Hand-over after the visit to the line-work and haulage customer.

Their crews tension lines, pull loads on trailers and lift small machines, mostly alone and with no power on site. They want a portable lever chain hoist and expect to take about 20,000 a year.

**Load.** Rated 750 kg, to match the anchor points already on their trucks. Every unit is tested at one and a half times that, and nothing may yield.

**In the hand.** At rated load the pull on the lever is to stay under 260 N, with at least 20 mm of lift for a full turn of the lever. The load must stay put whenever the user lets go, and come down only as far as the lever is worked. With no load on, one person must be able to pull the chain to length quickly. The chain must not run out at either end.

**Size.**
- Lift: at least 1.3 m.
- Hook to hook when wound right up: 330 mm at most, measured between the hook saddles.
- Lever: no more than 250 mm from its turning centre to its end.
- Depth along that centre line: 165 mm at most, for the truck lockers.
- Mass with chain: 6.5 kg at most.

**What it must fit.** Their stores hold and gauge one chain only: 5.6 x 17.1 mm to EN 818-7, grade T. Both hooks must go over a 20 mm bar, close behind it and turn all the way round.

**Duty and surroundings.** A few lifts a day, outdoors, in dust and showers. It is thrown into lockers and never put under water.

**Our side.** We make hand lifting tackle. This number pays for dies and moulds, but assembly is by hand and bench time is short.

**Design reasoning**

## What the hand can do

The rated load is 750 x 9.81 = 7,360 N, and the test load is 11,040 N. A chain wheel with four pockets takes in 4 x 2 x 17.1 = 136.8 mm a turn, so the chain pulls at a radius of 21.8 mm and the torque is 160 N·m.

With the lever 220 mm long, the middle of the grip is 179 mm from the axis. At 260 N and an assumed efficiency of 75%, the gearing must be at least 160 / (0.26 x 179 x 0.75) = 4.6 : 1. The 20 mm of lift a turn allows at most 136.8 / 20 = 6.8 : 1. I take 5.73 : 1.

Three pockets would cut the torque, but the upright links would then reach in to a radius of 7.2 mm. The 17 mm shaft that I want through the wheel needs 8.5 mm. Five pockets add a quarter to the torque.

## One axis, with gears behind and brake in front

The shaft runs through the hollow sheave. Lever, brake and handwheel sit on one side of the frame and the gears on the other.

A single gear pair would need 63 teeth against 11. At module 1.75 that wheel is 110 mm across, wider than the 93 mm frame, and the pinion's shaft could not share the sheave's axis. Two stages bring the drive back to the axis: 11 : 21 at module 1.75, then 7 : 21 at module 2, both on 28 mm centres.

Two idlers, one on each side, halve the tooth load to 160 / 0.021 / 2 = 3.8 kN in the second stage, whose load gear is 17 mm wide. Each idler wheel has three teeth to one of its pinion's and is splined on that pinion's shortened teeth. Any position is therefore in time, which saves bench work. The gears of this train are hobbed and case hardened, in 16MnCr5.

## A brake that the load shuts

A plain ratchet would hold the load but could not lower it under control. Here the change gear, which the lever drives, is a nut on a four-start thread, Tr 14 x 8 P2. Turning it to lift squeezes two friction discs and a ratchet disc against a hub keyed to the shaft.

The discs work at a mean radius of 18.5 mm. With an assumed friction of 0.3, each grips with 5.6 N·mm per newton of clamp. Tightening the thread takes only 6.5 x tan 18° = 2.1 N·mm. So when the load tries to turn the shaft back, the gear stays with the disc and the screw tightens. The lead angle is 11°, above a thread friction angle of about 7°, so the thread does not lock itself against a reverse stroke.

Two sprung pawls block the ratchet disc, and either can hold alone: at the test load it takes 1.5 x 160 / 5.73 / 0.027 = 1,550 N, which bends the 8 mm neck of its post to 1,550 x 10.5 / 50.3 = 324 MPa, against a core yield of about 600. With 22 teeth, the load drops at most 136.8 / (5.73 x 22) = 1.1 mm before they catch.

To pull chain freely, the user sets neutral and turns the handwheel back until a dog on the gear meets a stop cam. A light spring keeps the brake open. The cam's six places and the thread's four starts let the fitter set this travel between 15° and 45°, or 0.33 to 1.0 mm. There is room for 1.7 mm of disc wear.

## A frame that hangs crooked

The load hangs 21.8 mm beside the axis and the top pin is 47 mm above it, so the loaded frame tilts by asin(21.8 / 47) = 28°. A pin above the load line would hang straight, but there the plate's sloping edge is only 48 mm up. Plates and covers would have to grow. I accept the tilt.

The loaded chain then crosses the lower left corner, just where a fourth stay would stand. That corner gets a short stud in each plate, and only the chain passes between them.

The side plates are 4.76 mm S355, 30 mm apart. Drawn covers of 1.5 and 1.9 mm sheet enclose brake and gears. Cast iron housings would need thicker walls and eat into the mass limit.

## Chain ends and hooks

A chain of 101 links gives 1.52 m of lift. The bottom block's head is 38 mm wide, so its flat top overlaps each plate by up to 3.5 mm and cannot wedge between them. The end stop is 40 mm wide and does the same on the slack side.

The hooks are forged 42CrMo4 with headed shanks that swivel in two-part holders. Each has a sprung latch.

## Making 20,000 a year

- Plates, levers and covers are blanked and, where hollow, drawn. This asks for one sheet thickness in each piece, generous radii and holes pierced after drawing.
- Hooks, brake hub and change gear are forged, with draft and a flat parting.
- Sheave, selector, holders, block and end stop are investment cast. The end stop has two heavy corners, and each needs its own riser.
- Bushes, friction discs, stripper, stop cam and change pawl are pressed from powder, so their walls are straight.
- Pins, stays and studs are cold headed with rolled threads. The chain pin, of maraging steel, is aged hard at 480 °C after that.
- Shaft, rollers and lever collar are turned. Ratchet disc and pawls are blanked from C45 and hardened, and the disc is ground.
- Handwheel and grip are moulded; springs are coiled.

Chain, lock nuts, screws, rivets, clips, washers, dowels and the clinch standoff are bought.

## Order of assembly

1. Rivet hooks, latches and holders; press bushes into plates and caps into the gear cover.
2. Roll the lever collar into the inner lever, with the brake cover captive between them.
3. Stand stay bolt, sheave, stripper and rollers in the brake plate; add the gear plate, top holder and cross pins.
4. Fit the gears, grease them and close the gear cover.
5. Stack the brake dry, fit pawls and brake cover, then screw on the change gear.
6. Add outer lever, stop cam, handwheel and end nut.
7. Run in the chain, pin on bottom block and end stop, and test under load.

## Check against the brief

- **750 kg, no yield at test load: to be tested.** The chain pin, taken as a beam of 10.4 mm loaded in the middle, sees 11,040 x 10.4 / 4 / 33.7 = 850 MPa, against a yield of about 1,700. I estimate 750 MPa at the gear tooth roots, so the steel's core strength must be specified and checked. At four times the rated load, which the trade expects a hoist to hold, the pin's figure becomes 850 x 4 / 1.5 = 2,270 MPa, and a broken pin drops the load. It already fills the link, so its steel must yield above 2,270 / 1.7 = 1,340 MPa, 1.7 being a round pin's reserve between first yield and bending right through. The hooks' 42CrMo4, at about 950, would give way at 950 x 1.7 = 1,615 MPa, under three times the rated load. The pin is therefore of a tough maraging steel, X2NiCoMo18-8-5, and before release it needs a pull test at four times the rated load.
- **Pull under 260 N: to be tested.** It is 156 N without friction and 208 N at 75%. The limit holds down to about 60%.
- **20 mm a turn: met**, 23.9 mm.
- **Holding and controlled lowering: to be tested**, since both friction values are assumed.
- **Free chain: to be tested.** The brake opens at least 0.33 mm, but the drag of the turning gears is not worked out.
- **Chain stopped at both ends: met**, by heads 38 and 40 mm wide at a 30 mm gap.
- **Lift 1.3 m: met**, 1.52 m.
- **Hook to hook 330 mm: met**, about 295 mm upright and 285 mm tilted under load.
- **Lever 250 mm: met**, 220 mm.
- **Depth 165 mm: met**, 55.8 + 91.5 = 147.3 mm.
- **Mass 6.5 kg: met**, 5.5 kg.
- **Chain 5.6 x 17.1: met.**
- **Short bench time: not shown.** The assembly has still to be timed.
- **Hooks over a 20 mm bar, full swivel: met**; 24 mm is clear with the latch open.
- **Dust and showers: to be tested.** The covers have no seals. Showers will wet the friction faces, and a slipping brake drops the load, so the lining must, even soaked, keep its friction well above 6.5 x tan 22° / 18.5 = 0.14, since a wet, gritty thread may rub at 11° instead of 7°. Phenolic discs may lose too much of their grip in water. Mine are of sintered bronze with hard grains, the kind of lining that motorcycle brakes use against rain, though it costs more. I have no figure for its soaked friction here, so before release a test must show that the brake holds the test load with discs and thread wet and gritty.

Other weak spots stay open. The gear teeth suit short running, not continuous work, and their life at a few lifts a day must be worked out before release. At four times the rated load their roots come near the steel's static limit, so that reserve needs a pull test. The gear cover's two dowels may need fitting by hand on some units, which costs bench time that we don't have. One of their holes in the cover must become a slot, in line with the other; it is still round in the model. The handwheel misses rounded inside corners: thrown into lockers, its glass-filled nylon may crack from the sharp ones. Radii at the feet of its ribs, walls and screw bosses, clear of the stop cam and the screws, have still to be worked out, and the model doesn't have them.

design.py (build123d, millimetres) builds the pieces and their assembly, and ends with product, the parts list, where each made piece names the folder of its shop programs. Its other words: bodies: what moves as one, the first standing still; joins: how the copies of a body hold; joints: a tree, each at 0 in the pose drawn; flexible: thin and springy; stops: copies that meet at the end of a range; couples: gears, screws, belts and cables; followers: pushed along until they touch; springs: their two ends; order: each copy with the way it comes from, and how far; show: about six seconds of the product at work; stands: false if it is held, hung or bolted down; mounted: what a wall, door or bench holds; in_place: wound, tied or threaded where it sits; carries: the load of its use; yearly: how many are made in a year; spec: the ratings, loads, sizes and flows of such a product. Part 1 of 2:

FILE: design.py
"""Ratchet lever hoist, 750 kg on one fall, 1.5 m of lift."""
from collections import namedtuple
from functools import cache
from math import acos, atan2, cos, degrees, hypot, pi, radians, sin, sqrt, tan

from build123d import *

# Pieces on the shaft's axis have z along it, toward the handwheel; z = 0 is the chain's plane.

HEIGHT = 1292.5
LEVER_TURN, WHEEL_TURN, SHEAVE_TURN, HOOK_TURN = 20, 150, -22.9, -20
RUN, SLIP, EASY, LOOSE, TIGHT = 0.06, 0.1, 0.2, 0.3, 0.05  # fits, on the diameter

# Load chain, EN 818-7 grade T
WIRE, PITCH, LINK_INSIDE = 5.6, 17.1, 7.3
LINK_L, LINK_W = PITCH + 2 * WIRE, LINK_INSIDE + 2 * WIRE
LOAD_LINKS, WRAP_LINKS = 22, 4
SLACK_LINKS = 75
FLAT_SPAN, STANDING_SPAN = PITCH + WIRE, PITCH - WIRE  # from joint to joint
FLAT_R = FLAT_SPAN / 2 + STANDING_SPAN / sqrt(2)

# Frame
PLATE_T, PLATE_IN = 4.76, 15
PLATE_OUT = PLATE_IN + PLATE_T
PLATE_QUARTER = [(0, 66, 16), (44, 30, 12), (47.5, 0, 150)]  # corners: x, y, radius
STAY_D, STAY_THREAD, STAY_END, STAY_HOLE = 11, 8, 31.5, 8.1
PIN_D, PIN_STEP, PIN_Y = 12, 10, 47
RIVETED_D, RIVETED_H = 10.5, 1.2
ROLLER_D, ROLLER_WAIST, ROLLER_GROOVE, ROLLER_HOLE = 25, 12, 7.5, 7


def both(x, y):
    return [(x, y), (-x, -y)]


# Under load the frame tilts 28 degrees on the top pin, and the chain leaves it at the lower left: there the covers sit on short studs
STAY, COVER_STUD_AT = STAYS = both(37.5, 21)
PINS = both(0, PIN_Y)
FIXED_STAYS, ROLLERS = [(-34, 26), (37.5, -25)], [(-40, 7), (38.5, -6)]
DOWELS, DOWEL_D, DOWEL_L = both(-32, 13), 4, 8  # they locate the gear cover
STRIPPER_D, STRIPPER_BLADE, STRIPPER_GAP, PEG_D, PEG_Y = 19, 15, 0.8, 6, 12

# Gearing, 5.73 : 1
# An idler wheel has three teeth to each of its pinion's, on which it is splined: the train is in time however it is put together
Gear = namedtuple("Gear", "module teeth shift tip")
PINION, WHEEL = Gear(1.75, 11, 0.15, 23), Gear(1.75, 21, -0.15, 39.6)
IDLER_PINION, LOAD_GEAR = Gear(2, 7, 0.35, 18.8), Gear(2, 21, -0.35, 44.6)
PRESSURE_ANGLE, BACKLASH = 25, 0.1
CENTRES = PINION.module * (PINION.teeth + WHEEL.teeth) / 2
FIRST_STAGE, SECOND_STAGE = WHEEL.teeth / PINION.teeth, LOAD_GEAR.teeth / IDLER_PINION.teeth
RATIO = FIRST_STAGE * SECOND_STAGE
IDLERS = both(0, CENTRES)
LOAD_GEAR_W, LOAD_GEAR_Z, IDLER_W, IDLER_Z, IDLER_SHOULDER = 17, -22, 6.5, -48.8, -21.6
IDLER_SPLINE = (14.5, 11.6)  # over the pinion's shortened teeth, and the wheel's bore
PINION_Z = (-49.3, -41.9)
SHEAVE_BUSH, IDLER_BUSH = (26, 31, 36), (10, 13, 16)  # bore, seat, flange
BUSH_FLANGE, BUSH_L, CAP_L, CAP_FLOOR = 1.5, 6.2, 6.5, 1.5
BUSH_PLAY = 0.12  # of which pressing the bush in takes 0.04

# Load sheave
SHEAVE_D, SHEAVE_HALF, GROOVE_D, GROOVE_W, GROOVE_R = 52, 13.3, 24, 6.8, 1
POCKETS, POCKET_PLAY, POCKET_FLOOR = 4, 1, FLAT_R - WIRE / 2 - 0.15
POCKET_ROWS = [(0, 6.8), (2.5, 11.3), (10, 35)]  # height over the floor, straight length
JOURNAL_D, SHEAVE_JOURNAL, SHEAVE_END = SHEAVE_BUSH[0] - BUSH_PLAY, 20.5, -41.7
FLUTES, FLUTE_R, FLUTE_ROOT = 8, 5, 23  # the load gear's spline, with round flutes
RING_SEAT, RING_GROOVE, RING_T, RING_Z = 22, 21, 1.2, -40.3  # DIN 471

# Shaft and load brake
SHAFT_D, SHAFT_NECK, THREAD_RELIEF, HUB_FLATS = 17, 15, 11.3, 14.2
BRAKE_THREAD, BRAKE_PITCH, BRAKE_LEAD = 14, 2, 8  # Tr 14 x 8 P2, four starts: at 11 degrees it doesn't lock itself
THREAD_ANGLE, THREAD_DEPTH, THREAD_FLOOR = 30, 1.25, 0.7
END_THREAD, SHAFT_END, CENTRE_HOLE = 8, 91.5, 2.5
THREAD_Z, CAM_SEAT_END, NECK_END = 46, 75, -25
BRAKE_D, HUB_BOSS, DISC_T, RATCHET_T = 46, 28, 2.5, 4.5
HUB_Z, DISC_Z = 21, 25.5
RATCHET_Z = DISC_Z + DISC_T
CHANGE_Z = RATCHET_Z + RATCHET_T + DISC_T
HUB_END = CHANGE_Z - 0.7  # of its keyed bore, where the free-chain spring sits
BOSS_END = CHANGE_Z + 1  # the boss reaches into the change gear, so a worn disc stays on it while the brake is open
RATCHET_TEETH, RATCHET_TIP, RATCHET_ROOT, RATCHET_TURN = 22, 28.5, 25.5, 97
POST_R, POST_TURN, POST_D, POST_COLLAR, PAWL_HUB = 36, 128, 7, 10, 6
PAWL_Z = RATCHET_Z - 0.1
CLIP_Z = PAWL_Z + PLATE_T + 0.2
POSTS = both(POST_R * cos(radians(POST_TURN)), POST_R * sin(radians(POST_TURN)))
PAWL_WIRE, PAWL_COIL_R, PAWL_WRAP, PAWL_COIL_PITCH, PAWL_LEG, PAWL_TANG, PAWL_BEND = 0.9, 6, 1462, 1.1, 9, 3.5, 1.8
PAWL_SPRING_TURN, PAWL_SPRING_Z, TAIL_HOLE = 25.5, PLATE_OUT + 2, 2
CHANGE_TEETH, CHANGE_TIP, CHANGE_ROOT, CHANGE_TOOTH, CHANGE_FLANK, CHANGE_FILLET = 15, 29, 24.5, 3.5, 20, 3
CHANGE_PHASE = -4  # of the first gap, from the handwheel's screws
WEAR = 1.7  # of both discs together: gear, dog and handwheel all have room to follow it
TEETH_Z, CHANGE_END = (47.8, 55.8), 64
SPRING_BORE, SPRING_SEAT = 22, 48
WEAR_BORE, WEAR_Z = HUB_BOSS + 1, BOSS_END + WEAR + LOOSE
CAM_Z, CAM_T, CAM_END, CAM_D, CAM_BORE, CAM_HEX, CAM_ANGLE, CAM_REACH = 65.3, 5, 79.5, 16, 11.5, 10.5, 90, 13.5
DOG_BORE, DOG_TOP, DOG_ANGLE, DOG_TURN = 18, 70.5, 60, 90  # the change gear's dog, which meets the stop cam
FREE_SPRING = (1.8, 20.5, SPRING_SEAT - HUB_END)  # wire, outside, fitted length

# Covers
BRAKE_COVER_T, BRAKE_COVER_DEPTH, BRAKE_DOME_R, BRAKE_TOP_R = 1.52, 20.5, 32, 6
BRAKE_LOBES = [(-31, 24.5, 8), (-19.5, 31.5, 9)]  # x, y, radius
GEAR_COVER_T, GEAR_COVER_DEPTH, GEAR_DOME_R, GEAR_BULGE_R, GEAR_TOP_R = 1.9, 31, 23, 25.5, 5
DOME_FOOT_R, COVER_HOLE = 3.5, 8.3
GEAR_COVER_Z = -PLATE_OUT - GEAR_COVER_DEPTH

# Lever; it points to -y
LEVER_T, LEVER_FACE, LEVER_EDGE_R, INNER_T, STANDOFF_L, STANDOFF_D = 1.9, 62, 4.5, 3.04, 18, 7.1
LEVER_INSIDE = LEVER_FACE - LEVER_T
INNER_Z = LEVER_INSIDE - STANDOFF_L
LEVER_RIM = INNER_Z + INNER_T + EASY
LEVER_SIDE = [(0, 61, 9), (15, 31.5, 20), (34, 16, 34), (33, -64, 60), (16.5, -133, 60), (16.5, -213, 9)]  # corners: x, y, radius
INNER_END = (24, -100, 5)
COLLAR_BORE, COLLAR_NECK, COLLAR_D, COLLAR_FLANGE, COLLAR_T, COLLAR_BEAD = BRAKE_D + 0.4, 49, 50.5, 53.5, 1.5, (51, 0.7)
BEAD, BEAD_R, BEAD_RISE = ((26.5, -51), (15.5, -117)), 3.5, 1.3
LEVER_SCREW = (0, 40)
STUDS, STUD_D, STUD_THREAD = [(15, -78), (-15, -78)], 8.5, 5
LABEL_T, LABEL_SIDE = 0.61, [(22.5, -56, 3), (12.5, -118, 3)]
LABEL_SCREWS = [(15.5, -61.5), (-15.5, -61.5), (9.5, -111), (-9.5, -111)]
GRIP_TOP, GRIP_END, GRIP_W, GRIP_H, GRIP_R = -138, -220, 42, 25, 8
GRIP_COLLAR, GRIP_COLLAR_L, GRIP_GROOVES, GRIP_RIB, GRIP_GROOVE_R = 2.5, 9, 6, 4.5, 1.4
GRIP_TIGHT, GRIP_STUD_D, GRIP_STUD_H, GRIP_STUD_Y = 1, 8, 1.5, -195
SELECTOR_Y, THROW, SELECTOR_HUB, SELECTOR_L, SELECTOR_TOP = -44, 45, 16, 31, 73
BLADE_W, BLADE_Z, BLADE_TOP, THUMB_TOP, THUMB_Y, NECK_Y = 7.5, 65.5, 71, 77, -19, -12
SELECTOR_D, SELECTOR_HEX, SELECTOR_TIP, SELECTOR_GROOVE = 10, 8, 7.5, 8
CHANGE_PAWL_T, CHANGE_PAWL_Z = 9, 45.4
CHANGE_PAWL = [(5, 8, 6), (13, 5.5, 6), (24.3, 5.5, 0.8), (25.05, 1.3, 1), (9.5, -2.5, 2), (3.2, -14.8, 1), (0, -12.6, 1)]  # back, tip, flank, crest, notch
PLUNGER_D, PLUNGER_HEAD, PLUNGER_STEM, PLUNGER_L, PLUNGER_Z = 7, 9, 4, 27, 50.8
GUIDE_T, GUIDE_W, GUIDE_H, GUIDE_L, GUIDE_R, GUIDE_Y, GUIDE_PILOT = 1.52, 14, 14.7, 21, 1, -73.5, 3

# Handwheel
WHEEL_BASE_R, WHEEL_TOP_R, WHEEL_TOP, WHEEL_FLOOR, WHEEL_WALL = 31, 29.5, 83, 74.5, 2
SCOOPS = (40, 4, 45)  # radius of their centres, count, angle of the first
SCOOP_R, SCOOP_Z, SCOOP_BLEND = 20.5, 67, 8
WHEEL_RING, WHEEL_BOSS, WHEEL_SCREWS, WHEEL_TAP = 21, 8.4, both(18.5, 0), 10
WHEEL_PAD, WHEEL_PAD_H, WHEEL_WASHER = 9, 0.4, (4.3, 9, 0.8)

# Hooks; each row: inner edge, outer edge, thickness, how far the round section has become a trapezoid
HOOK_ROWS = [((-8.5, 0), (8.5, 0), 17, 0), ((-8, 11), (8.5, 8), 16.5, 0), ((-2.5, 22), (13, 14.5), 15.5, 0.4),
             ((6, 30), (22.5, 19.5), 15, 0.8), ((12, 37.5), (32, 30.5), 14.5, 1), ((14.5, 47), (36, 47.5), 14.5, 1),
             ((11.5, 56.5), (30.5, 67), 14, 1), ((4.5, 62.5), (15.5, 80), 13.5, 1), ((-4, 64.5), (-4, 83), 13, 1),
             ((-12, 62), (-21, 76), 12.5, 1), ((-17.5, 56), (-30.5, 63), 11.5, 0.8), ((-22.5, 46), (-33.5, 49), 9.5, 0.5),
             ((-28.5, 37), (-35.5, 40), 7, 0), ((-32.5, 33), (-36.5, 35), 4.5, 0), ((-34.5, 32), (-36, 32.8), 1.5, 0)]
ROUND_SECTION = [(0, 0), (0.07, 0.5), (0.25, 0.87), (0.5, 1), (0.75, 0.87), (0.93, 0.5), (1, 0)]
BOWL_SECTION = [(0, 0), (0.05, 0.6), (0.22, 1), (0.52, 0.9), (0.82, 0.72), (0.96, 0.42), (1, 0)]
NECK_D, NECK_L, NECK_R, HEAD_D, HEAD_L, SWIVEL_PLAY = 12, 7.5, 1, 17, 6.5, 0.6
LATCH_AT, LUG_R, LUG_T, LATCH_RIVET = (-12.5, 7), 4, 3, 3
LATCH_T, LATCH_W, LATCH_L, LATCH_BACK, LATCH_SIDE, LATCH_EAR, LATCH_BEND = 1.21, 16, 34.4, 8.5, 5.5, 3.8, 1
LATCH_LEAN, LATCH_OPEN = 9.6, 59.9
LATCH_WIRE, LATCH_COIL_R, LATCH_WRAP, LATCH_COIL_PITCH, LATCH_LEG, LATCH_LOOP, LATCH_LOOP_W, LATCH_LOOP_R = 0.9, 3.5, 1586, 0.96, 14, 8, 4, 1.6
LOOP_LEAN = -10.8
TOP_HOOK_Y, BARREL_D, BARREL_L, RIVET_D = 71.5, 24, 20, 5
HOLDER_RIVETS, HOLDER_EAR_R, HOLDER_EAR_T = [(17.5, 14), (-17.5, 14)], 7, 4.5
BLOCK_T, BLOCK_TOP, BLOCK_HEAD, BLOCK_HOOK = 19, 12.5, 24, -28  # from the chain pin
BLOCK_W, BLOCK_R, BLOCK_EDGE = 38, 9, 0.5  # the head's flat top lands on the edges of both plates and ends the lift
BLOCK_RIVETS, BLOCK_EAR_R, BLOCK_EAR_T = [(16, -18), (-16, -18)], 5.5, 6
CHAIN_PIN_D, CHAIN_PIN_HEAD, CHAIN_PIN_SINK, CHAIN_PIN_THREAD = 7, 13.5, 2.5, 6
CHAIN_PIN_RECESS, CHAIN_PIN_KEY = 16, 4  # room for a socket on the nut; a hexagon key holds the head
STOP_W, STOP_H = 40, 26


def polar(r, angle):
    return Vector(r, 0).rotate(Axis.Z, angle)


def stepped(z, *steps, edge=0.5):
    """Half section of a stepped round piece that starts at z; each step is (diameter, z of its end). Both ends are chamfered."""
    points = []
    for d, end in steps:
        points += [(d / 2, z), (d / 2, end)]
        z = end
    (r0, z0), (r1, z1) = points[0], points[-1]
    return [(0, z0), (r0 - edge, z0), (r0, z0 + edge), *points[1:-1], (r1, z1 - edge), (r1 - edge, z1), (0, z1)]


def revolved(section):
    with BuildPart() as part:
        with BuildSketch(Plane.XZ):
            Polygon(*section, align=None)
        revolve(axis=Axis.Z)
    return part.part


def rounded(corners):
    """A polygon of corners (x, y, radius)."""
    with BuildSketch() as plan:
        Polygon(*[c[:2] for c in corners], align=None)
        for r in {c[2] for c in corners} - {0}:
            fillet([v for v in plan.vertices() if any(hypot(v.X - x, v.Y - y) < 1e-4 for x, y, radius in corners if radius == r)], r)
    face = plan.face()
    return face if face.normal_at().Z > 0 else -face


def symmetric(side):
    return side + [(-x, *rest) for x, *rest in reversed(side) if x]


def belt(circles):
    """The outline of a belt round circles (x, y, radius), listed anticlockwise."""
    pairs = list(zip(circles, circles[1:] + circles[:1]))
    ways = [degrees(atan2(b[1] - a[1], b[0] - a[0]) - acos((a[2] - b[2]) / hypot(b[0] - a[0], b[1] - a[1]))) for a, b in pairs]
    with BuildSketch() as plan:
        with BuildLine():
            for k, (a, b) in enumerate(pairs):
                CenterArc(a[:2], a[2], ways[k - 1], (ways[k] - ways[k - 1]) % 360)
                Line(Vector(a[:2]) + polar(a[2], ways[k]), Vector(b[:2]) + polar(b[2], ways[k]))
        make_face()
    return plan.sketch


def level(z):
    return Plane.XY.offset(z)


FLIP = Rot(0, 180, 0)


# ---- Frame

PLATE_OUTLINE = symmetric(PLATE_QUARTER + [(x, -y, r) for x, y, r in PLATE_QUARTER[1::-1]])
STAY_BOLT = stepped(-STAY_END, (STAY_THREAD, -PLATE_IN), (STAY_D, PLATE_IN), (STAY_THREAD, STAY_END), edge=0.8)
FIXED_STAY = [*STAY_BOLT[:7], (STAY_THREAD / 2, PLATE_OUT - RIVETED_H), (RIVETED_D / 2, PLATE_OUT), (0, PLATE_OUT)]
KNURL_END = PLATE_OUT - 0.5  # pins and studs are knurled in the plate, so they hold while their nuts are turned
CROSS_PIN = stepped(0.2 - PLATE_OUT, (PIN_D - SLIP, PLATE_IN), (PIN_STEP + TIGHT, KNURL_END), (STAY_THREAD, STAY_END), edge=0.8)
COVER_STUD = [(0, PLATE_IN), (RIVETED_D / 2, PLATE_IN), ((STAY_HOLE + TIGHT) / 2, PLATE_IN + RIVETED_H), ((STAY_HOLE + TIGHT) / 2, KNURL_END),
              (STAY_THREAD / 2, KNURL_END), *STAY_BOLT[-3:]]
ROLLER = stepped(0.5 - PLATE_OUT, (ROLLER_HOLE - LOOSE, 0.3 - PLATE_IN), (ROLLER_D, -ROLLER_GROOVE / 2), (ROLLER_WAIST, ROLLER_GROOVE / 2),
                 (ROLLER_D, PLATE_IN - 0.3), (ROLLER_HOLE - LOOSE, PLATE_OUT - 0.5))


def flat_piece(outline, holes, t):
    with BuildPart() as part:
        with BuildSketch():
            add(rounded(outline))
            for d, places in holes:
                with Locations(*places):
                    Circle(d / 2, mode=Mode.SUBTRACT)
        extrude(amount=t)
    return part.part


def make_gear_plate():
    with BuildPart() as part:
        add(flat_piece(PLATE_OUTLINE, GEAR_PLATE_HOLES, PLATE_T))
        with Locations(level(PLATE_T)), Locations(COVER_STUD_AT):
            CounterSinkHole(STAY_HOLE / 2, RIVETED_D / 2, counter_sink_angle=90)
    return part.part


def make_brake_plate():
    with BuildPart() as part:
        add(flat_piece(PLATE_OUTLINE, [*BRAKE_PLATE_HOLES, (TAIL_HOLE, TAILS)], PLATE_T))
        with Locations(*[Pos(*at, PLATE_T) for at in FIXED_STAYS], Pos(COVER_STUD_AT) * FLIP):
            CounterSinkHole(STAY_HOLE / 2, RIVETED_D / 2, counter_sink_angle=90)
    return part.part


def make_cover_stud():
    return revolved(COVER_STUD)


def make_stay_bolt():
    return revolved(STAY_BOLT)


def make_fixed_stay():
    return revolved(FIXED_STAY)


def make_cross_pin():
    return revolved(CROSS_PIN)


def make_guide_roller():
    return revolved(ROLLER)


def make_stripper():  # its blade forks over the root of the sheave's groove, and a peg keeps it from turning
    with BuildPart() as part:
        with BuildSketch():
            Rectangle(STRIPPER_BLADE, PIN_Y - 10.5, align=(Align.CENTER, Align.MIN))
            with Locations((0, PIN_Y)):
                Circle(GROOVE_D / 2 + STRIPPER_GAP, mode=Mode.SUBTRACT)
        extrude(amount=WIRE / 2, both=True)
        extrude(belt([(0, 0, STRIPPER_D / 2), (0, PEG_Y, STRIPPER_BLADE / 2 + 0.5)]), PLATE_IN - LOOSE, both=True)
        with BuildSketch(), Locations((0, PEG_Y)):
            Circle((PEG_D - SLIP) / 2)
        extrude(amount=PLATE_OUT - 0.76)
        Hole(PIN_D / 2)
    return part.part


def bush(bore, seat, flange, length=BUSH_L, floor=0):
    """Its end has a lead-in for the seat, and may be closed by a floor."""
    r, end = (seat + TIGHT) / 2, length - BUSH_FLANGE
    inside = [(0, end), (0, end - floor), (bore / 2, end - floor)] if floor else [(bore / 2, end)]
    return revolved([(bore / 2, -BUSH_FLANGE), (flange / 2, -BUSH_FLANGE), (flange / 2, 0), (r, 0), (r, end - 0.5), (r - 0.15, end - 0.5),
                     (r - 0.45, end), *inside])


def make_sheave_bush():
    return bush(*SHEAVE_BUSH)


def make_idler_bush():
    return bush(*IDLER_BUSH)


def make_idler_cap():
    return bush(*IDLER_BUSH, CAP_L, CAP_FLOOR)


def dome(circles, depth, top_r, t, inset):
    """All that lies under a cover's outside (inset 0) or inside (inset t)."""
    with BuildPart() as part:
        with BuildSketch(level(t - inset)):
            Rectangle(200, 220)
        extrude(amount=-10)
        with BuildSketch(level(t - inset)):
            add(belt([(x, y, r - inset) for x, y, r in circles]))
        extrude(amount=depth)
        fillet(part.edges().group_by(Axis.Z)[-1], top_r - inset)
        flange = part.faces().filter_by(Plane.XY).sort_by(Axis.Z)[1]
        fillet(flange.inner_wires()[0].edges(), DOME_FOOT_R + inset)
    return part.part


def brake_dome(inset):
    half = [(0, 0, BRAKE_DOME_R), *reversed(BRAKE_LOBES)]
    return dome(half + [(-x, -y, r) for x, y, r in half], BRAKE_COVER_DEPTH, BRAKE_TOP_R, BRAKE_COVER_T, inset)


def gear_dome(inset):
    circles = [circle for at in IDLERS for circle in ((*at, GEAR_DOME_R), (0, 0, GEAR_BULGE_R))]
    return dome(circles, GEAR_COVER_DEPTH, GEAR_TOP_R, GEAR_COVER_T, inset)


BRAKE_COVER_HOLES = [(COLLAR_D + LOOSE, [(0, 0)]), (COVER_HOLE, STAYS + PINS)]
GEAR_COVER_HOLES = [(IDLER_BUSH[1], IDLERS), (DOWEL_D + 0.03, [(-x, y) for x, y in DOWELS]), (COVER_HOLE, [(-x, y) for x, y in STAYS + FIXED_STAYS])]


def cover(form, t, holes):
    with BuildPart() as part:
        add(form(0))
        add(form(t), mode=Mode.SUBTRACT)
        with BuildSketch(level(-1)):
            add(rounded(PLATE_OUTLINE))
            for d, places in holes:
                with Locations(*places):
                    Circle(d / 2, mode=Mode.SUBTRACT)
        extrude(amount=40, mode=Mode.INTERSECT)
    return part.part


def make_brake_cover():
    return cover(brake_dome, BRAKE_COVER_T, BRAKE_COVER_HOLES)

def make_gear_cover():
    return cover(gear_dome, GEAR_COVER_T, GEAR_COVER_HOLES)


# ---- Drive

SHEAVE = stepped(SHEAVE_END, (RING_SEAT - SLIP, RING_Z - 0.05), (RING_GROOVE, RING_Z + RING_T + 0.05), (JOURNAL_D, -SHEAVE_HALF),
                 (SHEAVE_D, -GROOVE_W / 2), (GROOVE_D, GROOVE_W / 2), (SHEAVE_D, SHEAVE_HALF), (JOURNAL_D, SHEAVE_JOURNAL), edge=0.3)
SHAFT = stepped(PINION_Z[0], (SHAFT_NECK, NECK_END), (SHAFT_D - RUN, HUB_END - 0.5), (THREAD_RELIEF, THREAD_Z), (BRAKE_THREAD, CAM_Z),
                (CAM_BORE - EASY, CAM_SEAT_END), (END_THREAD, SHAFT_END), edge=0.8)
IDLER_SHAFT = stepped(GEAR_COVER_Z - 2.7, (IDLER_BUSH[0] - BUSH_PLAY, -PLATE_IN - 0.3))

SHAFT_GROOVE_Z = THREAD_Z - BRAKE_LEAD - BRAKE_PITCH  # where a groove of the brake thread crosses +x
NUT_GROOVE_Z = SHAFT_GROOVE_Z + BRAKE_PITCH / 2 + BRAKE_LEAD * WHEEL_TURN / 360


def gear(module, teeth, shift, tip, thinned=BACKLASH):
    """Involute teeth, with the root that the hob's round corner leaves; one is centred on +x."""
    angle, pitch_r, corner = radians(PRESSURE_ANGLE), module * teeth / 2, 0.2 * module
    base, thick = pitch_r * cos(angle), module * (pi / 2 + 2 * shift * tan(angle)) - thinned
    involute = lambda r: tan(acos(base / r)) - acos(base / r)
    below = (1.25 - shift) * module - corner
    aside = thick / 2 + below * tan(angle) + corner / cos(angle)
    flank = []  # radius, and angle from the tooth's middle
    for slope in map(radians, (90, 65, 50, 40, 32)):
        along, out = below / tan(slope) + corner * cos(slope), pitch_r - below - corner * sin(slope)
        flank.append((hypot(along, out), (aside + below / tan(slope)) / pitch_r - atan2(along, out)))
    foot = max(base, flank[-1][0]) + 0.15 * module
    flank += [(r := foot + (tip / 2 - foot) * k / 5, thick / 2 / pitch_r + involute(pitch_r) - involute(r)) for k in range(6)]
    with BuildSketch() as plan:
        with BuildLine():
            for k in range(teeth):
                a, b = 360 * k / teeth, 360 * (k + 1) / teeth
                rising, falling, following = ([polar(r, at + side * degrees(h)) for r, h in flank] for at, side in ((a, -1), (a, 1), (b, -1)))
                Spline(rising)
                ThreePointArc(rising[-1], polar(tip / 2, a), falling[-1])
                Spline(falling[::-1])
                ThreePointArc(falling[0], polar(flank[0][0], (a + b) / 2), following[0])
        make_face()
    return plan.sketch


def load_spline():
    """The load gear's bore, which fits in the sheave's flutes."""
    with BuildSketch() as plan:
        Circle((JOURNAL_D + RUN) / 2)
        with PolarLocations(FLUTE_ROOT / 2 + FLUTE_R, FLUTES):
            Circle(FLUTE_R - SLIP / 2, mode=Mode.SUBTRACT)
    return plan.sketch


def idler_spline():
    """The idler wheel's bore, which fits over its pinion's shortened teeth."""
    outside, bore = IDLER_SPLINE
    with BuildSketch() as plan:
        add(gear(*IDLER_PINION._replace(tip=outside + RUN), thinned=0))
        Circle(bore / 2)
    return plan.sketch


def thread_grooves(crest, way, start, end):
    """The grooves of the brake thread, cut inward (way -1) or outward (way 1) from the crest's diameter; one turn begins at each pitch."""
    rows = [(crest / 2 + way * depth, THREAD_FLOOR / 2 + (THREAD_DEPTH - depth) * tan(radians(THREAD_ANGLE / 2))) for depth in (-0.2, THREAD_DEPTH)]
    with BuildPart() as turn:
        with BuildSketch(Plane.XZ):
            Polygon(*rows, *[(r, -half) for r, half in reversed(rows)], align=None)
        sweep(path=Edge.make_helix(BRAKE_LEAD, BRAKE_LEAD, crest / 2), is_frenet=True)
    return [Pos(0, 0, start + k * BRAKE_PITCH) * turn.part for k in range(int((end - start) / BRAKE_PITCH) + 2)]


def hexagon(across):
    with BuildSketch() as plan:
        RegularPolygon(across / 2, 6, major_radius=False)
    return plan.sketch


def two_flats(d, across):
    with BuildSketch() as plan:
        Circle(d / 2)
        Rectangle(d, across, mode=Mode.INTERSECT)
    return plan.sketch


def pocket():
    """The room of one flat link, toward +x; its ends lean past square to the next link's pull, which draws the link in, and are eased at the top."""
    with BuildPart() as part:
        for height, length in POCKET_ROWS:
            with BuildSketch(Plane.YZ.offset(POCKET_FLOOR + height)):
                SlotCenterToCenter(length, LINK_W + POCKET_PLAY)
        loft(ruled=True)
    return part.part


POCKET = pocket()


def make_load_sheave():
    with BuildPart() as part:
        add(revolved(SHEAVE))
        fillet([e for e in part.edges().filter_by(GeomType.CIRCLE) if abs(2 * e.radius - GROOVE_D) < 0.01], GROOVE_R)
        with PolarLocations(0, POCKETS):
            add(POCKET, mode=Mode.SUBTRACT)
        with BuildSketch(level(LOAD_GEAR_Z)), PolarLocations(FLUTE_ROOT / 2 + FLUTE_R, FLUTES):
            Circle(FLUTE_R)
        extrude(amount=RING_Z - LOAD_GEAR_Z, mode=Mode.SUBTRACT)
        Hole(SHAFT_D / 2)
    return part.part


def make_pinion_shaft():
    with BuildPart() as part:
        add(revolved(SHAFT))
        with BuildSketch(level(PINION_Z[0])):
            add(gear(*PINION))
        extrude(amount=PINION_Z[1] - PINION_Z[0])
        for seat, start, end in ((two_flats(SHAFT_D, HUB_FLATS - SLIP), HUB_Z, HUB_END), (hexagon(CAM_HEX - EASY), CAM_Z, CAM_SEAT_END)):
            with BuildSketch(level(start)):
                Circle(SHAFT_D)
                add(seat, mode=Mode.SUBTRACT)
            extrude(amount=end - start, mode=Mode.SUBTRACT)
        add(thread_grooves(BRAKE_THREAD, -1, SHAFT_GROOVE_Z, CAM_Z), mode=Mode.SUBTRACT)
        add(revolved([(0, SHAFT_END - CENTRE_HOLE), (CENTRE_HOLE * tan(radians(30)), SHAFT_END), (0, SHAFT_END)]), mode=Mode.SUBTRACT)
    return part.part


def splined_gear(teeth, bore, width):
    with BuildPart() as part:
        with BuildSketch():
            add(gear(*teeth))
            add(bore, mode=Mode.SUBTRACT)
        extrude(amount=width)
    return part.part


def make_load_gear():
    return splined_gear(LOAD_GEAR, load_spline(), LOAD_GEAR_W)


def make_idler_wheel():
    return splined_gear(WHEEL, idler_spline(), IDLER_W)


def make_idler_pinion():
    with BuildPart() as part:
        add(revolved(IDLER_SHAFT))
        with BuildSketch(level(IDLER_Z)):
            add(gear(*IDLER_PINION))
        extrude(amount=IDLER_SHOULDER - IDLER_Z)
        with Locations(level(IDLER_Z)):
            add(ring(IDLER_SPLINE[0], WHEEL.tip, IDLER_W), mode=Mode.SUBTRACT)
    return part.part


# ---- Brake

HUB = stepped(HUB_Z, (BRAKE_D, DISC_Z), (HUB_BOSS - LOOSE, BOSS_END))
CHANGE_GEAR = stepped(CHANGE_Z, (BRAKE_D - LOOSE, TEETH_Z[0]), (2 * CHANGE_TIP, TEETH_Z[1]), (BRAKE_D - LOOSE, CHANGE_END))
POST_CLIP, SELECTOR_CLIP = (6, 12, 0.7), (SELECTOR_GROOVE, 16, 1)  # DIN 6799: groove, outside, thickness
POST_STEPS = [(STAY_THREAD, PLATE_OUT), (POST_COLLAR, PAWL_Z), (POST_D - EASY, CLIP_Z), (POST_CLIP[0], CLIP_Z + POST_CLIP[2] + 0.05), (POST_D - EASY, CLIP_Z + 2.5)]


def make_brake_hub():
    with BuildPart() as part:
        add(revolved(HUB))
        extrude(two_flats(SHAFT_D, HUB_FLATS), HUB_END, mode=Mode.SUBTRACT)
        with Locations(level(BOSS_END)):
            Hole(SPRING_BORE / 2, BOSS_END - HUB_END)
    return part.part


def ring(bore, outside, height):
    with BuildPart() as part:
        with BuildSketch():
            Circle(outside / 2)
            Circle(bore / 2, mode=Mode.SUBTRACT)
        extrude(amount=height)
    return part.part


def make_friction_disc():
    return ring(HUB_BOSS, BRAKE_D, DISC_T)


RATCHET = [(*tuple(polar(r, 360 * k / RATCHET_TEETH))[:2], 0.5) for k in range(RATCHET_TEETH) for r in (RATCHET_TIP, RATCHET_ROOT)]


def make_ratchet_disc():  # fine-blanked
    return flat_piece(RATCHET, [(HUB_BOSS, [(0, 0)])], RATCHET_T)


# The pawl is drawn about its post, square to the ratchet's face that it bears on
PAWL_X, PAWL_Y, _ = Vector(RATCHET_ROOT + 0.15, 0.35) - polar(POST_R, POST_TURN - RATCHET_TURN)
PAWL = [(PAWL_X, PAWL_Y, 0.6), (PAWL_X + 4.5, PAWL_Y, 1), (PAWL_HUB, -3, 8), (PAWL_HUB, PAWL_HUB, 5.5), (-PAWL_HUB, PAWL_HUB, 5.5),
        (-PAWL_HUB, -3, 4), (-2.5, -10, 5)]


def make_pawl():
    return flat_piece(PAWL, [(POST_D, [(0, 0)])], PLATE_T)


def make_pawl_post():
    return revolved(stepped(PLATE_IN - RIVETED_H, (RIVETED_D, PLATE_IN), *POST_STEPS))


def wire_path(start, heading, toward, moves):
    """The centre line of a bent wire. Moves: ("FEED", length), ("TURN", angle), ("BEND", angle, radius[, pitch])."""
    at, heading, toward, edges = Vector(start), Vector(heading), Vector(toward), []
    for kind, size, *more in moves:
        if kind == "TURN":
            toward = toward.rotate(Axis((0, 0, 0), heading), size)
            continue
        if kind == "FEED":
            edges.append(Edge.make_line(at, at + heading * size))
        else:
            plane = Plane(at + toward * more[0], -toward, heading.cross(toward))
            coil = more[1:] and plane * Edge.make_helix(abs(more[1]), abs(more[1]) * size / 360, more[0])
            edges.append((coil if more[1] > 0 else coil.mirror(plane)) if coil else Edge.make_circle(more[0], plane, 0, size))
            heading, toward = (v.rotate(Axis((0, 0, 0), plane.z_dir), size) for v in (heading, toward))
        at = edges[-1] @ 1
    return Wire(edges)


def bent_wire(d, path):
    with BuildPart() as part:
        with BuildSketch(Plane(path @ 0, z_dir=path % 0)):
            Circle(d / 2)
        sweep(path=path, transition=Transition.TRANSFORMED)
    return part.part


# From the tail in the plate, round the post's collar, to the tang on the pawl's back
PAWL_SPRING = ((-PAWL_LEG - PAWL_BEND, -PAWL_COIL_R, -PAWL_TANG - PAWL_BEND), (0, 0, 1), (1, 0, 0),
               [("FEED", PAWL_TANG), ("BEND", 90, PAWL_BEND), ("FEED", PAWL_LEG), ("TURN", 90), ("BEND", PAWL_WRAP, PAWL_COIL_R, PAWL_COIL_PITCH),
                ("FEED", PAWL_LEG), ("TURN", 90), ("BEND", 90, PAWL_BEND), ("FEED", PAWL_TANG)])
TAILS = both(*tuple(Vector(POSTS[0]) + Vector(PAWL_SPRING[0]).rotate(Axis.Z, PAWL_SPRING_TURN))[:2])
PLATE_HOLES = [(SHEAVE_BUSH[1], [(0, 0)]), (STAY_HOLE, STAYS + FIXED_STAYS), (ROLLER_HOLE, ROLLERS)]
GEAR_PLATE_HOLES = [*PLATE_HOLES, (PIN_D, PINS), (IDLER_BUSH[1], IDLERS), (DOWEL_D, DOWELS)]
BRAKE_PLATE_HOLES = [*PLATE_HOLES, (PIN_STEP, PINS), (STAY_HOLE, POSTS), (PEG_D, [(0, PEG_Y - PIN_Y)])]


def make_pawl_spring():
    return bent_wire(PAWL_WIRE, wire_path(*PAWL_SPRING))


def make_free_chain_spring():
    wire, outside, length = FREE_SPRING
    return ring(outside - 2 * wire, outside, length)


def tooth_gap():
    """The gap between two teeth of the change gear, toward +x."""
    flank = [tuple(Vector(r, (r - CHANGE_TIP) * tan(radians(CHANGE_FLANK)) - CHANGE_TOOTH / 2).rotate(Axis.Z, 180 / CHANGE_TEETH))[:2]
             for r in (CHANGE_TIP + 3, CHANGE_ROOT)]
    (x0, y0), (x1, y1) = flank
    return [(x0, y0, 0), (x1, y1, CHANGE_FILLET), (x1, -y1, CHANGE_FILLET), (x0, -y0, 0)]


def sector(bore, angle):
    """Dog or finger of the brake's stop, centred on +x."""
    with BuildSketch() as plan:
        Circle(CAM_REACH)
        Polygon((0, 0), polar(2 * CAM_REACH, -angle / 2), polar(2 * CAM_REACH, angle / 2), align=None, mode=Mode.INTERSECT)
        Circle(bore / 2, mode=Mode.SUBTRACT)
    return plan.sketch


def make_change_gear():
    gap = rounded(tooth_gap())
    with BuildPart() as part:
        add(revolved(CHANGE_GEAR))
        with BuildSketch(), PolarLocations(0, CHANGE_TEETH, CHANGE_PHASE):
            add(gap)
        extrude(amount=CHANGE_END, mode=Mode.SUBTRACT)
        Cylinder(SPRING_BORE / 2, 2 * SPRING_SEAT, mode=Mode.SUBTRACT)
        Cylinder(WEAR_BORE / 2, 2 * WEAR_Z, mode=Mode.SUBTRACT)
        add(thread_grooves(BRAKE_THREAD - BRAKE_PITCH, 1, NUT_GROOVE_Z - BRAKE_PITCH, CHANGE_END), mode=Mode.SUBTRACT)
        with Locations(level(CHANGE_END)):
            Hole((BRAKE_THREAD - BRAKE_PITCH) / 2)
            with Locations(*WHEEL_SCREWS):
                CounterBoreHole(1.65, 2, WHEEL_TAP, WHEEL_TAP + 3)  # M4
        with BuildSketch(level(CHANGE_END)):
            add(sector(DOG_BORE, DOG_ANGLE), rotation=DOG_TURN)
        extrude(amount=DOG_TOP - CHANGE_END)
    return part.part


def make_stop_cam():  # its six places and the thread's four starts set the brake to open by 15 to 45 degrees
    with BuildPart() as part:
        extrude(sector(CAM_BORE + 1, CAM_ANGLE), CAM_T)
        with BuildSketch():
            Circle(CAM_D / 2)
        extrude(amount=CAM_END - CAM_Z)
        with BuildSketch():
            add(hexagon(CAM_HEX))
            Circle(CAM_BORE / 2, mode=Mode.INTERSECT)
        extrude(amount=CAM_END, mode=Mode.SUBTRACT)
    return part.part


def scoop(grow, floor, blend):
    r = SCOOP_R + grow
    with BuildPart() as part:
        with BuildSketch(Plane.XZ):
            add(rounded([(0, floor, 0), (r, floor, blend), (r + (0.5 if blend else -0.3), WHEEL_TOP + 1, 0), (0, WHEEL_TOP + 1, 0)]))
        revolve(axis=Axis.Z)
    return part.part


def wheel_hollow():
    """The room under the handwheel's floor, in which the stop cam turns clear of the two screw bosses."""
    r, top = WHEEL_BASE_R - WHEEL_WALL, WHEEL_FLOOR - WHEEL_WALL
    wall = scoop(WHEEL_WALL, SCOOP_Z - WHEEL_WALL, SCOOP_BLEND + WHEEL_WALL)
    boss = revolved([(0, CHANGE_END), (WHEEL_BOSS / 2 - 0.1, CHANGE_END), (WHEEL_BOSS / 2, top), (0, top)])
    with BuildPart() as part:
        add(revolved([(0, CHANGE_END), (r, CHANGE_END), (r - 0.5, top), (0, top)]))
        with PolarLocations(*SCOOPS):
            add(wall, mode=Mode.SUBTRACT)
        with Locations(*WHEEL_SCREWS):
            add(boss, mode=Mode.SUBTRACT)
    return part.part


def make_handwheel():
    outside, inside = scoop(0, SCOOP_Z, SCOOP_BLEND), scoop(WHEEL_WALL + 0.3, WHEEL_FLOOR, 0)
    r, hub = WHEEL_TOP_R - 1.5, WHEEL_RING / 2
    with BuildPart() as pockets:
        add(revolved([(hub + 0.3, WHEEL_FLOOR), (r - 0.3, WHEEL_FLOOR), (r, WHEEL_TOP), (hub, WHEEL_TOP)]))
        with PolarLocations(*SCOOPS):
            add(inside, mode=Mode.SUBTRACT)
        for turn in (45, -45):  # ribs
            with BuildSketch(Plane.XZ.rotated((0, 0, turn))):
                Polygon((-0.8, WHEEL_FLOOR), (0.8, WHEEL_FLOOR), (0.6, WHEEL_TOP), (-0.6, WHEEL_TOP), align=None)
            extrude(amount=r, both=True, mode=Mode.SUBTRACT)
        with BuildSketch(level(WHEEL_FLOOR)), Locations(*[(y, x) for x, y in WHEEL_SCREWS]):  # round pads in the lobes without a screw
            Circle(WHEEL_PAD / 2)
        extrude(amount=WHEEL_PAD_H, mode=Mode.SUBTRACT)
    with BuildPart() as part:
        add(revolved([(hub - 2.2, CHANGE_END), (WHEEL_BASE_R, CHANGE_END), (WHEEL_TOP_R, WHEEL_TOP), (hub - 1.5, WHEEL_TOP)]))
        with PolarLocations(*SCOOPS):
            add(outside, mode=Mode.SUBTRACT)
        add([pockets.part, wheel_hollow()], mode=Mode.SUBTRACT)
        with BuildSketch(level(CHANGE_END)), Locations(*WHEEL_SCREWS):
            Circle(2.15)
        extrude(amount=WHEEL_FLOOR - CHANGE_END, taper=-0.75, mode=Mode.SUBTRACT)
    return part.part


# ---- Lever

LEVER_OUTLINE, INNER_OUTLINE, LABEL_OUTLINE = symmetric(LEVER_SIDE), symmetric([*LEVER_SIDE[:4], INNER_END]), symmetric(LABEL_SIDE)


def lever_form(inset, foot=LEVER_RIM):
    """All that lies under the outer lever's outside (inset 0) or inside (inset LEVER_T)."""
    start, end = (Vector(*at, LEVER_FACE + BEAD_RISE - BEAD_R) for at in BEAD)
    with BuildPart() as bead:
        with BuildSketch(Plane((start + end) / 2, end - start, (0, 0, 1))):
            SlotCenterToCenter((end - start).length, 2 * (BEAD_R - inset))
            split(bisect_by=Plane.XZ)
        revolve(axis=Axis(start, end - start))
        mirror(about=Plane.YZ)
    with BuildPart() as part:
        with BuildSketch(level(foot)):
            add(rounded(LEVER_OUTLINE))
            if inset:
                offset(amount=-inset)
        extrude(amount=LEVER_FACE - inset - foot)
        fillet(part.edges().group_by(Axis.Z)[-1], LEVER_EDGE_R - inset)
        add(bead.part)
    return part.part


LABEL_HOLES = [(3.4, LABEL_SCREWS)]
LEVER_HOLES = [(COLLAR_BORE, [(0, 0)]), (SELECTOR_D, [(0, SELECTOR_Y)]), (5.5, [LEVER_SCREW]), (GRIP_STUD_D + 0.5, [(0, GRIP_STUD_Y)]), *LABEL_HOLES]
INNER_HOLES = [(COLLAR_NECK + SLIP, [(0, 0)]), (SELECTOR_TIP, [(0, SELECTOR_Y)]), (5.5, STUDS), (STANDOFF_D, [LEVER_SCREW])]


def make_outer_lever():
    with BuildPart() as part:
        add(lever_form(0))
        add(lever_form(LEVER_T), mode=Mode.SUBTRACT)
        for d, places in LEVER_HOLES:
            with Locations(*places):
                Hole(d / 2)
    return part.part


def make_inner_lever():
    return flat_piece(INNER_OUTLINE, INNER_HOLES, INNER_T)


COLLAR_Z, INNER_TOP = PLATE_OUT + BRAKE_COVER_DEPTH - 0.16, INNER_Z + INNER_T
COLLAR = [(COLLAR_BORE / 2, COLLAR_Z - COLLAR_T), (COLLAR_FLANGE / 2, COLLAR_Z - COLLAR_T), (COLLAR_FLANGE / 2, COLLAR_Z),
          (COLLAR_D / 2, COLLAR_Z), (COLLAR_D / 2, INNER_Z), (COLLAR_NECK / 2, INNER_Z)]


def make_lever_collar():  # it turns captive in the brake cover and shuts it; its rim is rolled over the inner lever
    d, height = COLLAR_BEAD
    return revolved([*COLLAR, (COLLAR_NECK / 2, INNER_TOP), (d / 2, INNER_TOP), (d / 2, INNER_TOP + height), (COLLAR_BORE / 2, INNER_TOP + height)])

STUD = stepped(INNER_Z - 7.5, (STUD_THREAD, INNER_TOP), (STUD_D, LEVER_INSIDE))


def make_lever_stud():
    return revolved(STUD)


def make_rating_plate():
    return flat_piece(LABEL_OUTLINE, LABEL_HOLES, LABEL_T)

def grip_room(top=GRIP_TOP):
    """The grip's hollow: narrower than the lever, with a stud that snaps into the lever's hole."""
    x, z = LEVER_SIDE[-1][0] - GRIP_TIGHT / 2, (LEVER_FACE - LEVER_RIM) / 2
    with BuildPart() as part:
        with BuildSketch(Plane.XZ.offset(-top)):
            add(rounded(symmetric([(x, z, LEVER_EDGE_R), (x, -z, 0.5)])))
        extrude(amount=top - LEVER_SIDE[-1][1] + 2)
        with Locations((0, GRIP_STUD_Y, z)):
            Cylinder(GRIP_STUD_D / 2, 2 * GRIP_STUD_H, mode=Mode.SUBTRACT)
    return part.part


def make_grip():
    with BuildPart() as part:
        with BuildSketch(Plane.XZ.offset(-GRIP_END)):
            RectangleRounded(GRIP_W + 2 * GRIP_COLLAR, GRIP_H + 2 * GRIP_COLLAR, GRIP_R + GRIP_COLLAR)
        extrude(amount=-GRIP_COLLAR_L)
        fillet(part.edges().filter_by(Plane.XZ), 3.5)
        with BuildSketch(Plane.XZ.offset(-GRIP_TOP)):
            RectangleRounded(GRIP_W, GRIP_H, GRIP_R)
        extrude(amount=GRIP_TOP - GRIP_END - GRIP_COLLAR_L / 2)
        fillet(part.edges().group_by(Axis.Y)[-1], 1.5)
        with BuildSketch(Plane.XZ.offset(3 - GRIP_TOP)), GridLocations(GRIP_RIB, GRIP_H + 1, GRIP_GROOVES, 2):
            Circle(GRIP_GROOVE_R)
        extrude(amount=GRIP_TOP - GRIP_END - GRIP_COLLAR_L - 5, mode=Mode.SUBTRACT)
        add(grip_room(), mode=Mode.SUBTRACT)
    return part.part


SELECTOR_SEAT, SELECTOR_UNDER, SELECTOR_CLIP_Z = CHANGE_PAWL_Z + CHANGE_PAWL_T + EASY, LEVER_FACE + EASY, LEVER_INSIDE - 1.25
SELECTOR_SHANK = stepped(INNER_Z + 0.2, (SELECTOR_TIP - LOOSE, CHANGE_PAWL_Z), (SELECTOR_D - LOOSE, SELECTOR_CLIP_Z),
                         (SELECTOR_GROOVE, SELECTOR_CLIP_Z + SELECTOR_CLIP[2] + 0.05), (SELECTOR_D - LOOSE, SELECTOR_UNDER + 1))


def selector_handle():
    hub, under = SELECTOR_HUB / 2, SELECTOR_UNDER
    with BuildPart() as part:
        with BuildSketch(Plane.YZ):  # the blade rises to a thumb piece, and clears the plate's screws
            add(rounded([(0, BLADE_Z, 0), (-SELECTOR_L, BLADE_Z, 0), (-SELECTOR_L, THUMB_TOP, 3), (THUMB_Y, THUMB_TOP, 5), (NECK_Y, BLADE_TOP, 5), (0, BLADE_TOP, 0)]))
        extrude(amount=BLADE_W / 2, both=True)
        fillet([e for e in part.edges().filter_by(Plane.YZ) if e.center().Z > BLADE_Z + 1 and e.center().Y < -1], 1.5)
        with BuildSketch(Plane.XZ):
            add(rounded([(0, under, 0), (hub, under, 0), (hub, SELECTOR_TOP - 1.2, 2), (3, SELECTOR_TOP, 15), (0, SELECTOR_TOP, 0)]))
        revolve(axis=Axis.Z)
    return part.part


def make_selector():
    with BuildPart() as part:
        add([selector_handle(), revolved(SELECTOR_SHANK)])
        with BuildSketch(level(CHANGE_PAWL_Z)):
            Circle(SELECTOR_D)
            add(hexagon(SELECTOR_HEX - EASY), mode=Mode.SUBTRACT)
        extrude(amount=SELECTOR_SEAT - CHANGE_PAWL_Z, mode=Mode.SUBTRACT)
    return part.part


def make_change_pawl():
    with BuildPart() as part:
        with BuildSketch():
            add(rounded(symmetric(CHANGE_PAWL)))
            add(hexagon(SELECTOR_HEX), mode=Mode.SUBTRACT)
        extrude(amount=CHANGE_PAWL_T)
    return part.part


# The plunger's nose rests on the flank of the change pawl's tail
FLANK = (Vector(CHANGE_PAWL[4][:2]) - Vector(CHANGE_PAWL[5][:2])).normalized().rotate(Axis.Z, -90)
PLUNGER_Y = SELECTOR_Y - (FLANK.dot(Vector(CHANGE_PAWL[4][:2])) + PLUNGER_D / 2) / FLANK.dot(polar(1, THROW - 90))
DETENT_SEAT = GUIDE_Y - GUIDE_L / 2 + GUIDE_T
DETENT_SPRING = (0.8, 6.5, PLUNGER_Y - PLUNGER_HEAD - DETENT_SEAT)  # wire, outside, fitted length


def make_plunger():
    with BuildPart() as part:
        with BuildSketch(Plane.XZ):
            with BuildLine():
                Polyline((0, PLUNGER_D / 2), *stepped(-PLUNGER_L, (PLUNGER_STEM, -PLUNGER_HEAD), (PLUNGER_D, 0))[:-3], (PLUNGER_D / 2, 0))
                CenterArc((0, 0), PLUNGER_D / 2, 0, 90)
            make_face()
        revolve(axis=Axis.Z)
    return part.part


def make_detent_spring():
    wire, outside, length = DETENT_SPRING
    return ring(outside - 2 * wire, outside, length)


def channel(width, height, t, r):
    """A U of sheet that stands on y = 0."""
    x = width / 2
    return rounded(symmetric([(x, 0, r + t), (x, height, 0), (x - t, height, 0), (x - t, t, r)]))


def make_plunger_guide():
    with BuildPart() as part:
        with BuildSketch(Plane.YZ):
            add(channel(GUIDE_L, GUIDE_H, GUIDE_T, GUIDE_R))
        extrude(amount=GUIDE_W / 2, both=True)
        for d, way in ((PLUNGER_D, 1), (PLUNGER_STEM, -1)):
            with BuildSketch(Plane.XZ), Locations((0, LEVER_INSIDE - PLUNGER_Z)):
                Circle((d + LOOSE) / 2)
            extrude(amount=-way * GUIDE_L, mode=Mode.SUBTRACT)
        Hole(GUIDE_PILOT / 2)  # also locates it for welding
    return part.part


# ---- Hooks and chain

SHANK = stepped(-NECK_L - HEAD_L, (HEAD_D, -NECK_L), (NECK_D, 0), (HEAD_D + 0.6, 1.5), edge=0.8)


def necked(section, d):
    """A round piece with a radius at each end of its neck."""
    with BuildPart() as part:
        add(revolved(section))
        fillet([e for e in part.edges().filter_by(GeomType.CIRCLE) if abs(2 * e.radius - d) < 0.01 and e.center().Z < 0.5], NECK_R)
    return part.part


@cache
def hook_half():
    """The hook's body above the forging's parting, without the shank."""
    with BuildPart() as part:
        for inner, outer, thick, blend in HOOK_ROWS:
            across = Vector(outer) - Vector(inner)
            with BuildSketch(Plane(inner, across, across.cross(Vector(0, 0, 1)))):
                with BuildLine():
                    shape = [Vector(a) * (1 - blend) + Vector(b) * blend for a, b in zip(ROUND_SECTION, BOWL_SECTION)]
                    add(Edge.make_spline([Vector(p.X * across.length, p.Y * thick / 2) for p in shape], parameters=list(range(len(shape)))))
                    Line((0, 0), (across.length, 0))
                make_face()
        loft()
        with BuildSketch():
            add(belt([(*LATCH_AT, LUG_R), (-3, LATCH_AT[1], 6)]))
        extrude(amount=LUG_T / 2, taper=7)
    return part.part


def make_hook():
    with BuildPart() as part:
        add(hook_half())
        mirror(about=Plane.XY)
        add(necked(SHANK, NECK_D), rotation=(-90, 0, 0))
        with Locations(LATCH_AT):
            Hole((LATCH_RIVET + SLIP) / 2)
    return part.part


LATCH_SIDE_VIEW = [(-LATCH_EAR, 0, 0), (LATCH_L, 0, 0), (LATCH_L, LATCH_SIDE, 2.5), (LATCH_EAR + 2, LATCH_SIDE, 3),
                   (LATCH_EAR - 0.8, LATCH_BACK + LATCH_EAR, 3.5), (-LATCH_EAR, LATCH_BACK + LATCH_EAR, 3.5)]


def make_latch():
    with BuildPart() as part:
        with BuildSketch(Plane.YZ):
            add(channel(LATCH_W, 2 * LATCH_BACK, LATCH_T, LATCH_BEND))
        extrude(amount=2 * LATCH_L, both=True)
        with BuildSketch(Plane.XZ):
            add(rounded(LATCH_SIDE_VIEW))
            with Locations((0, LATCH_BACK)):
                Circle((LATCH_RIVET + EASY) / 2, mode=Mode.SUBTRACT)
        extrude(amount=LATCH_W, both=True, mode=Mode.INTERSECT)
    return part.part


# A double torsion spring: a coil each side of the lug, a leg from each to the latch, and a loop on the hook's neck
LATCH_SPRING = ((-LATCH_LEG, -LATCH_COIL_R, -LATCH_LOOP_W / 2 - LATCH_COIL_PITCH * LATCH_WRAP / 360), (1, 0, 0), (0, 1, 0),
                [("FEED", LATCH_LEG), ("BEND", LATCH_WRAP, LATCH_COIL_R, LATCH_COIL_PITCH), ("FEED", LATCH_LOOP), ("TURN", 90),
                 ("BEND", 90, LATCH_LOOP_R), ("FEED", LATCH_LOOP_W - 2 * LATCH_LOOP_R), ("BEND", 90, LATCH_LOOP_R),
                 ("TURN", -90), ("FEED", LATCH_LOOP), ("BEND", LATCH_WRAP, LATCH_COIL_R, -LATCH_COIL_PITCH), ("FEED", LATCH_LEG)])


def make_latch_spring():
    return bent_wire(LATCH_WIRE, wire_path(*LATCH_SPRING))


def swivel_seat():
    """The room for a hook's neck and head, below the hook's shoulder at z = 0."""
    return necked(stepped(-NECK_L - HEAD_L - SWIVEL_PLAY, (HEAD_D + SWIVEL_PLAY, -NECK_L), (NECK_D + SWIVEL_PLAY, 2)), NECK_D + SWIVEL_PLAY)


def barrel():
    with BuildPart() as part:
        with Locations((0, 0, -SWIVEL_PLAY - BARREL_L / 2)):
            Cylinder(BARREL_D / 2, BARREL_L)
        fillet(part.edges().filter_by(GeomType.CIRCLE), 2.5)
    return part.part


def barrel_foot(part, ear_t):
    return part.edges().filter_by(Axis.Y).filter_by(lambda e: abs(e.center().Z - ear_t) < 1e-3 and abs(e.center().X) < BARREL_D / 2)


HOLDER_SHOULDER, BLOCK_SHOULDER = Pos(0, TOP_HOOK_Y - PIN_Y) * Rot(-90, 0, 0), Pos(0, BLOCK_HOOK) * Rot(90, 0, 0)


def holder_casting():
    """About the cross pin; the halves meet at z = 0."""
    right, left = HOLDER_RIVETS
    with BuildPart() as part:
        extrude(belt([(-4, -3, 9), (4, -3, 9), (*right, HOLDER_EAR_R), (8, 16, 7), (-8, 16, 7), (*left, HOLDER_EAR_R)]), HOLDER_EAR_T)
        fillet(part.edges().group_by(Axis.Z)[-1], 1.5)
        Cylinder(PIN_D - 1, 2 * PLATE_IN - 1)
        add(HOLDER_SHOULDER * barrel())
        split(bisect_by=Plane.XY)
        fillet(barrel_foot(part, HOLDER_EAR_T), 1)
        add(HOLDER_SHOULDER * swivel_seat(), mode=Mode.SUBTRACT)
        Hole(PIN_D / 2 - 1)
    return part.part


def make_holder_half():
    with BuildPart() as part:
        add(holder_casting())
        Hole((PIN_D + EASY) / 2)
        with Locations(*HOLDER_RIVETS):
            Hole((RIVET_D + EASY) / 2)
    return part.part
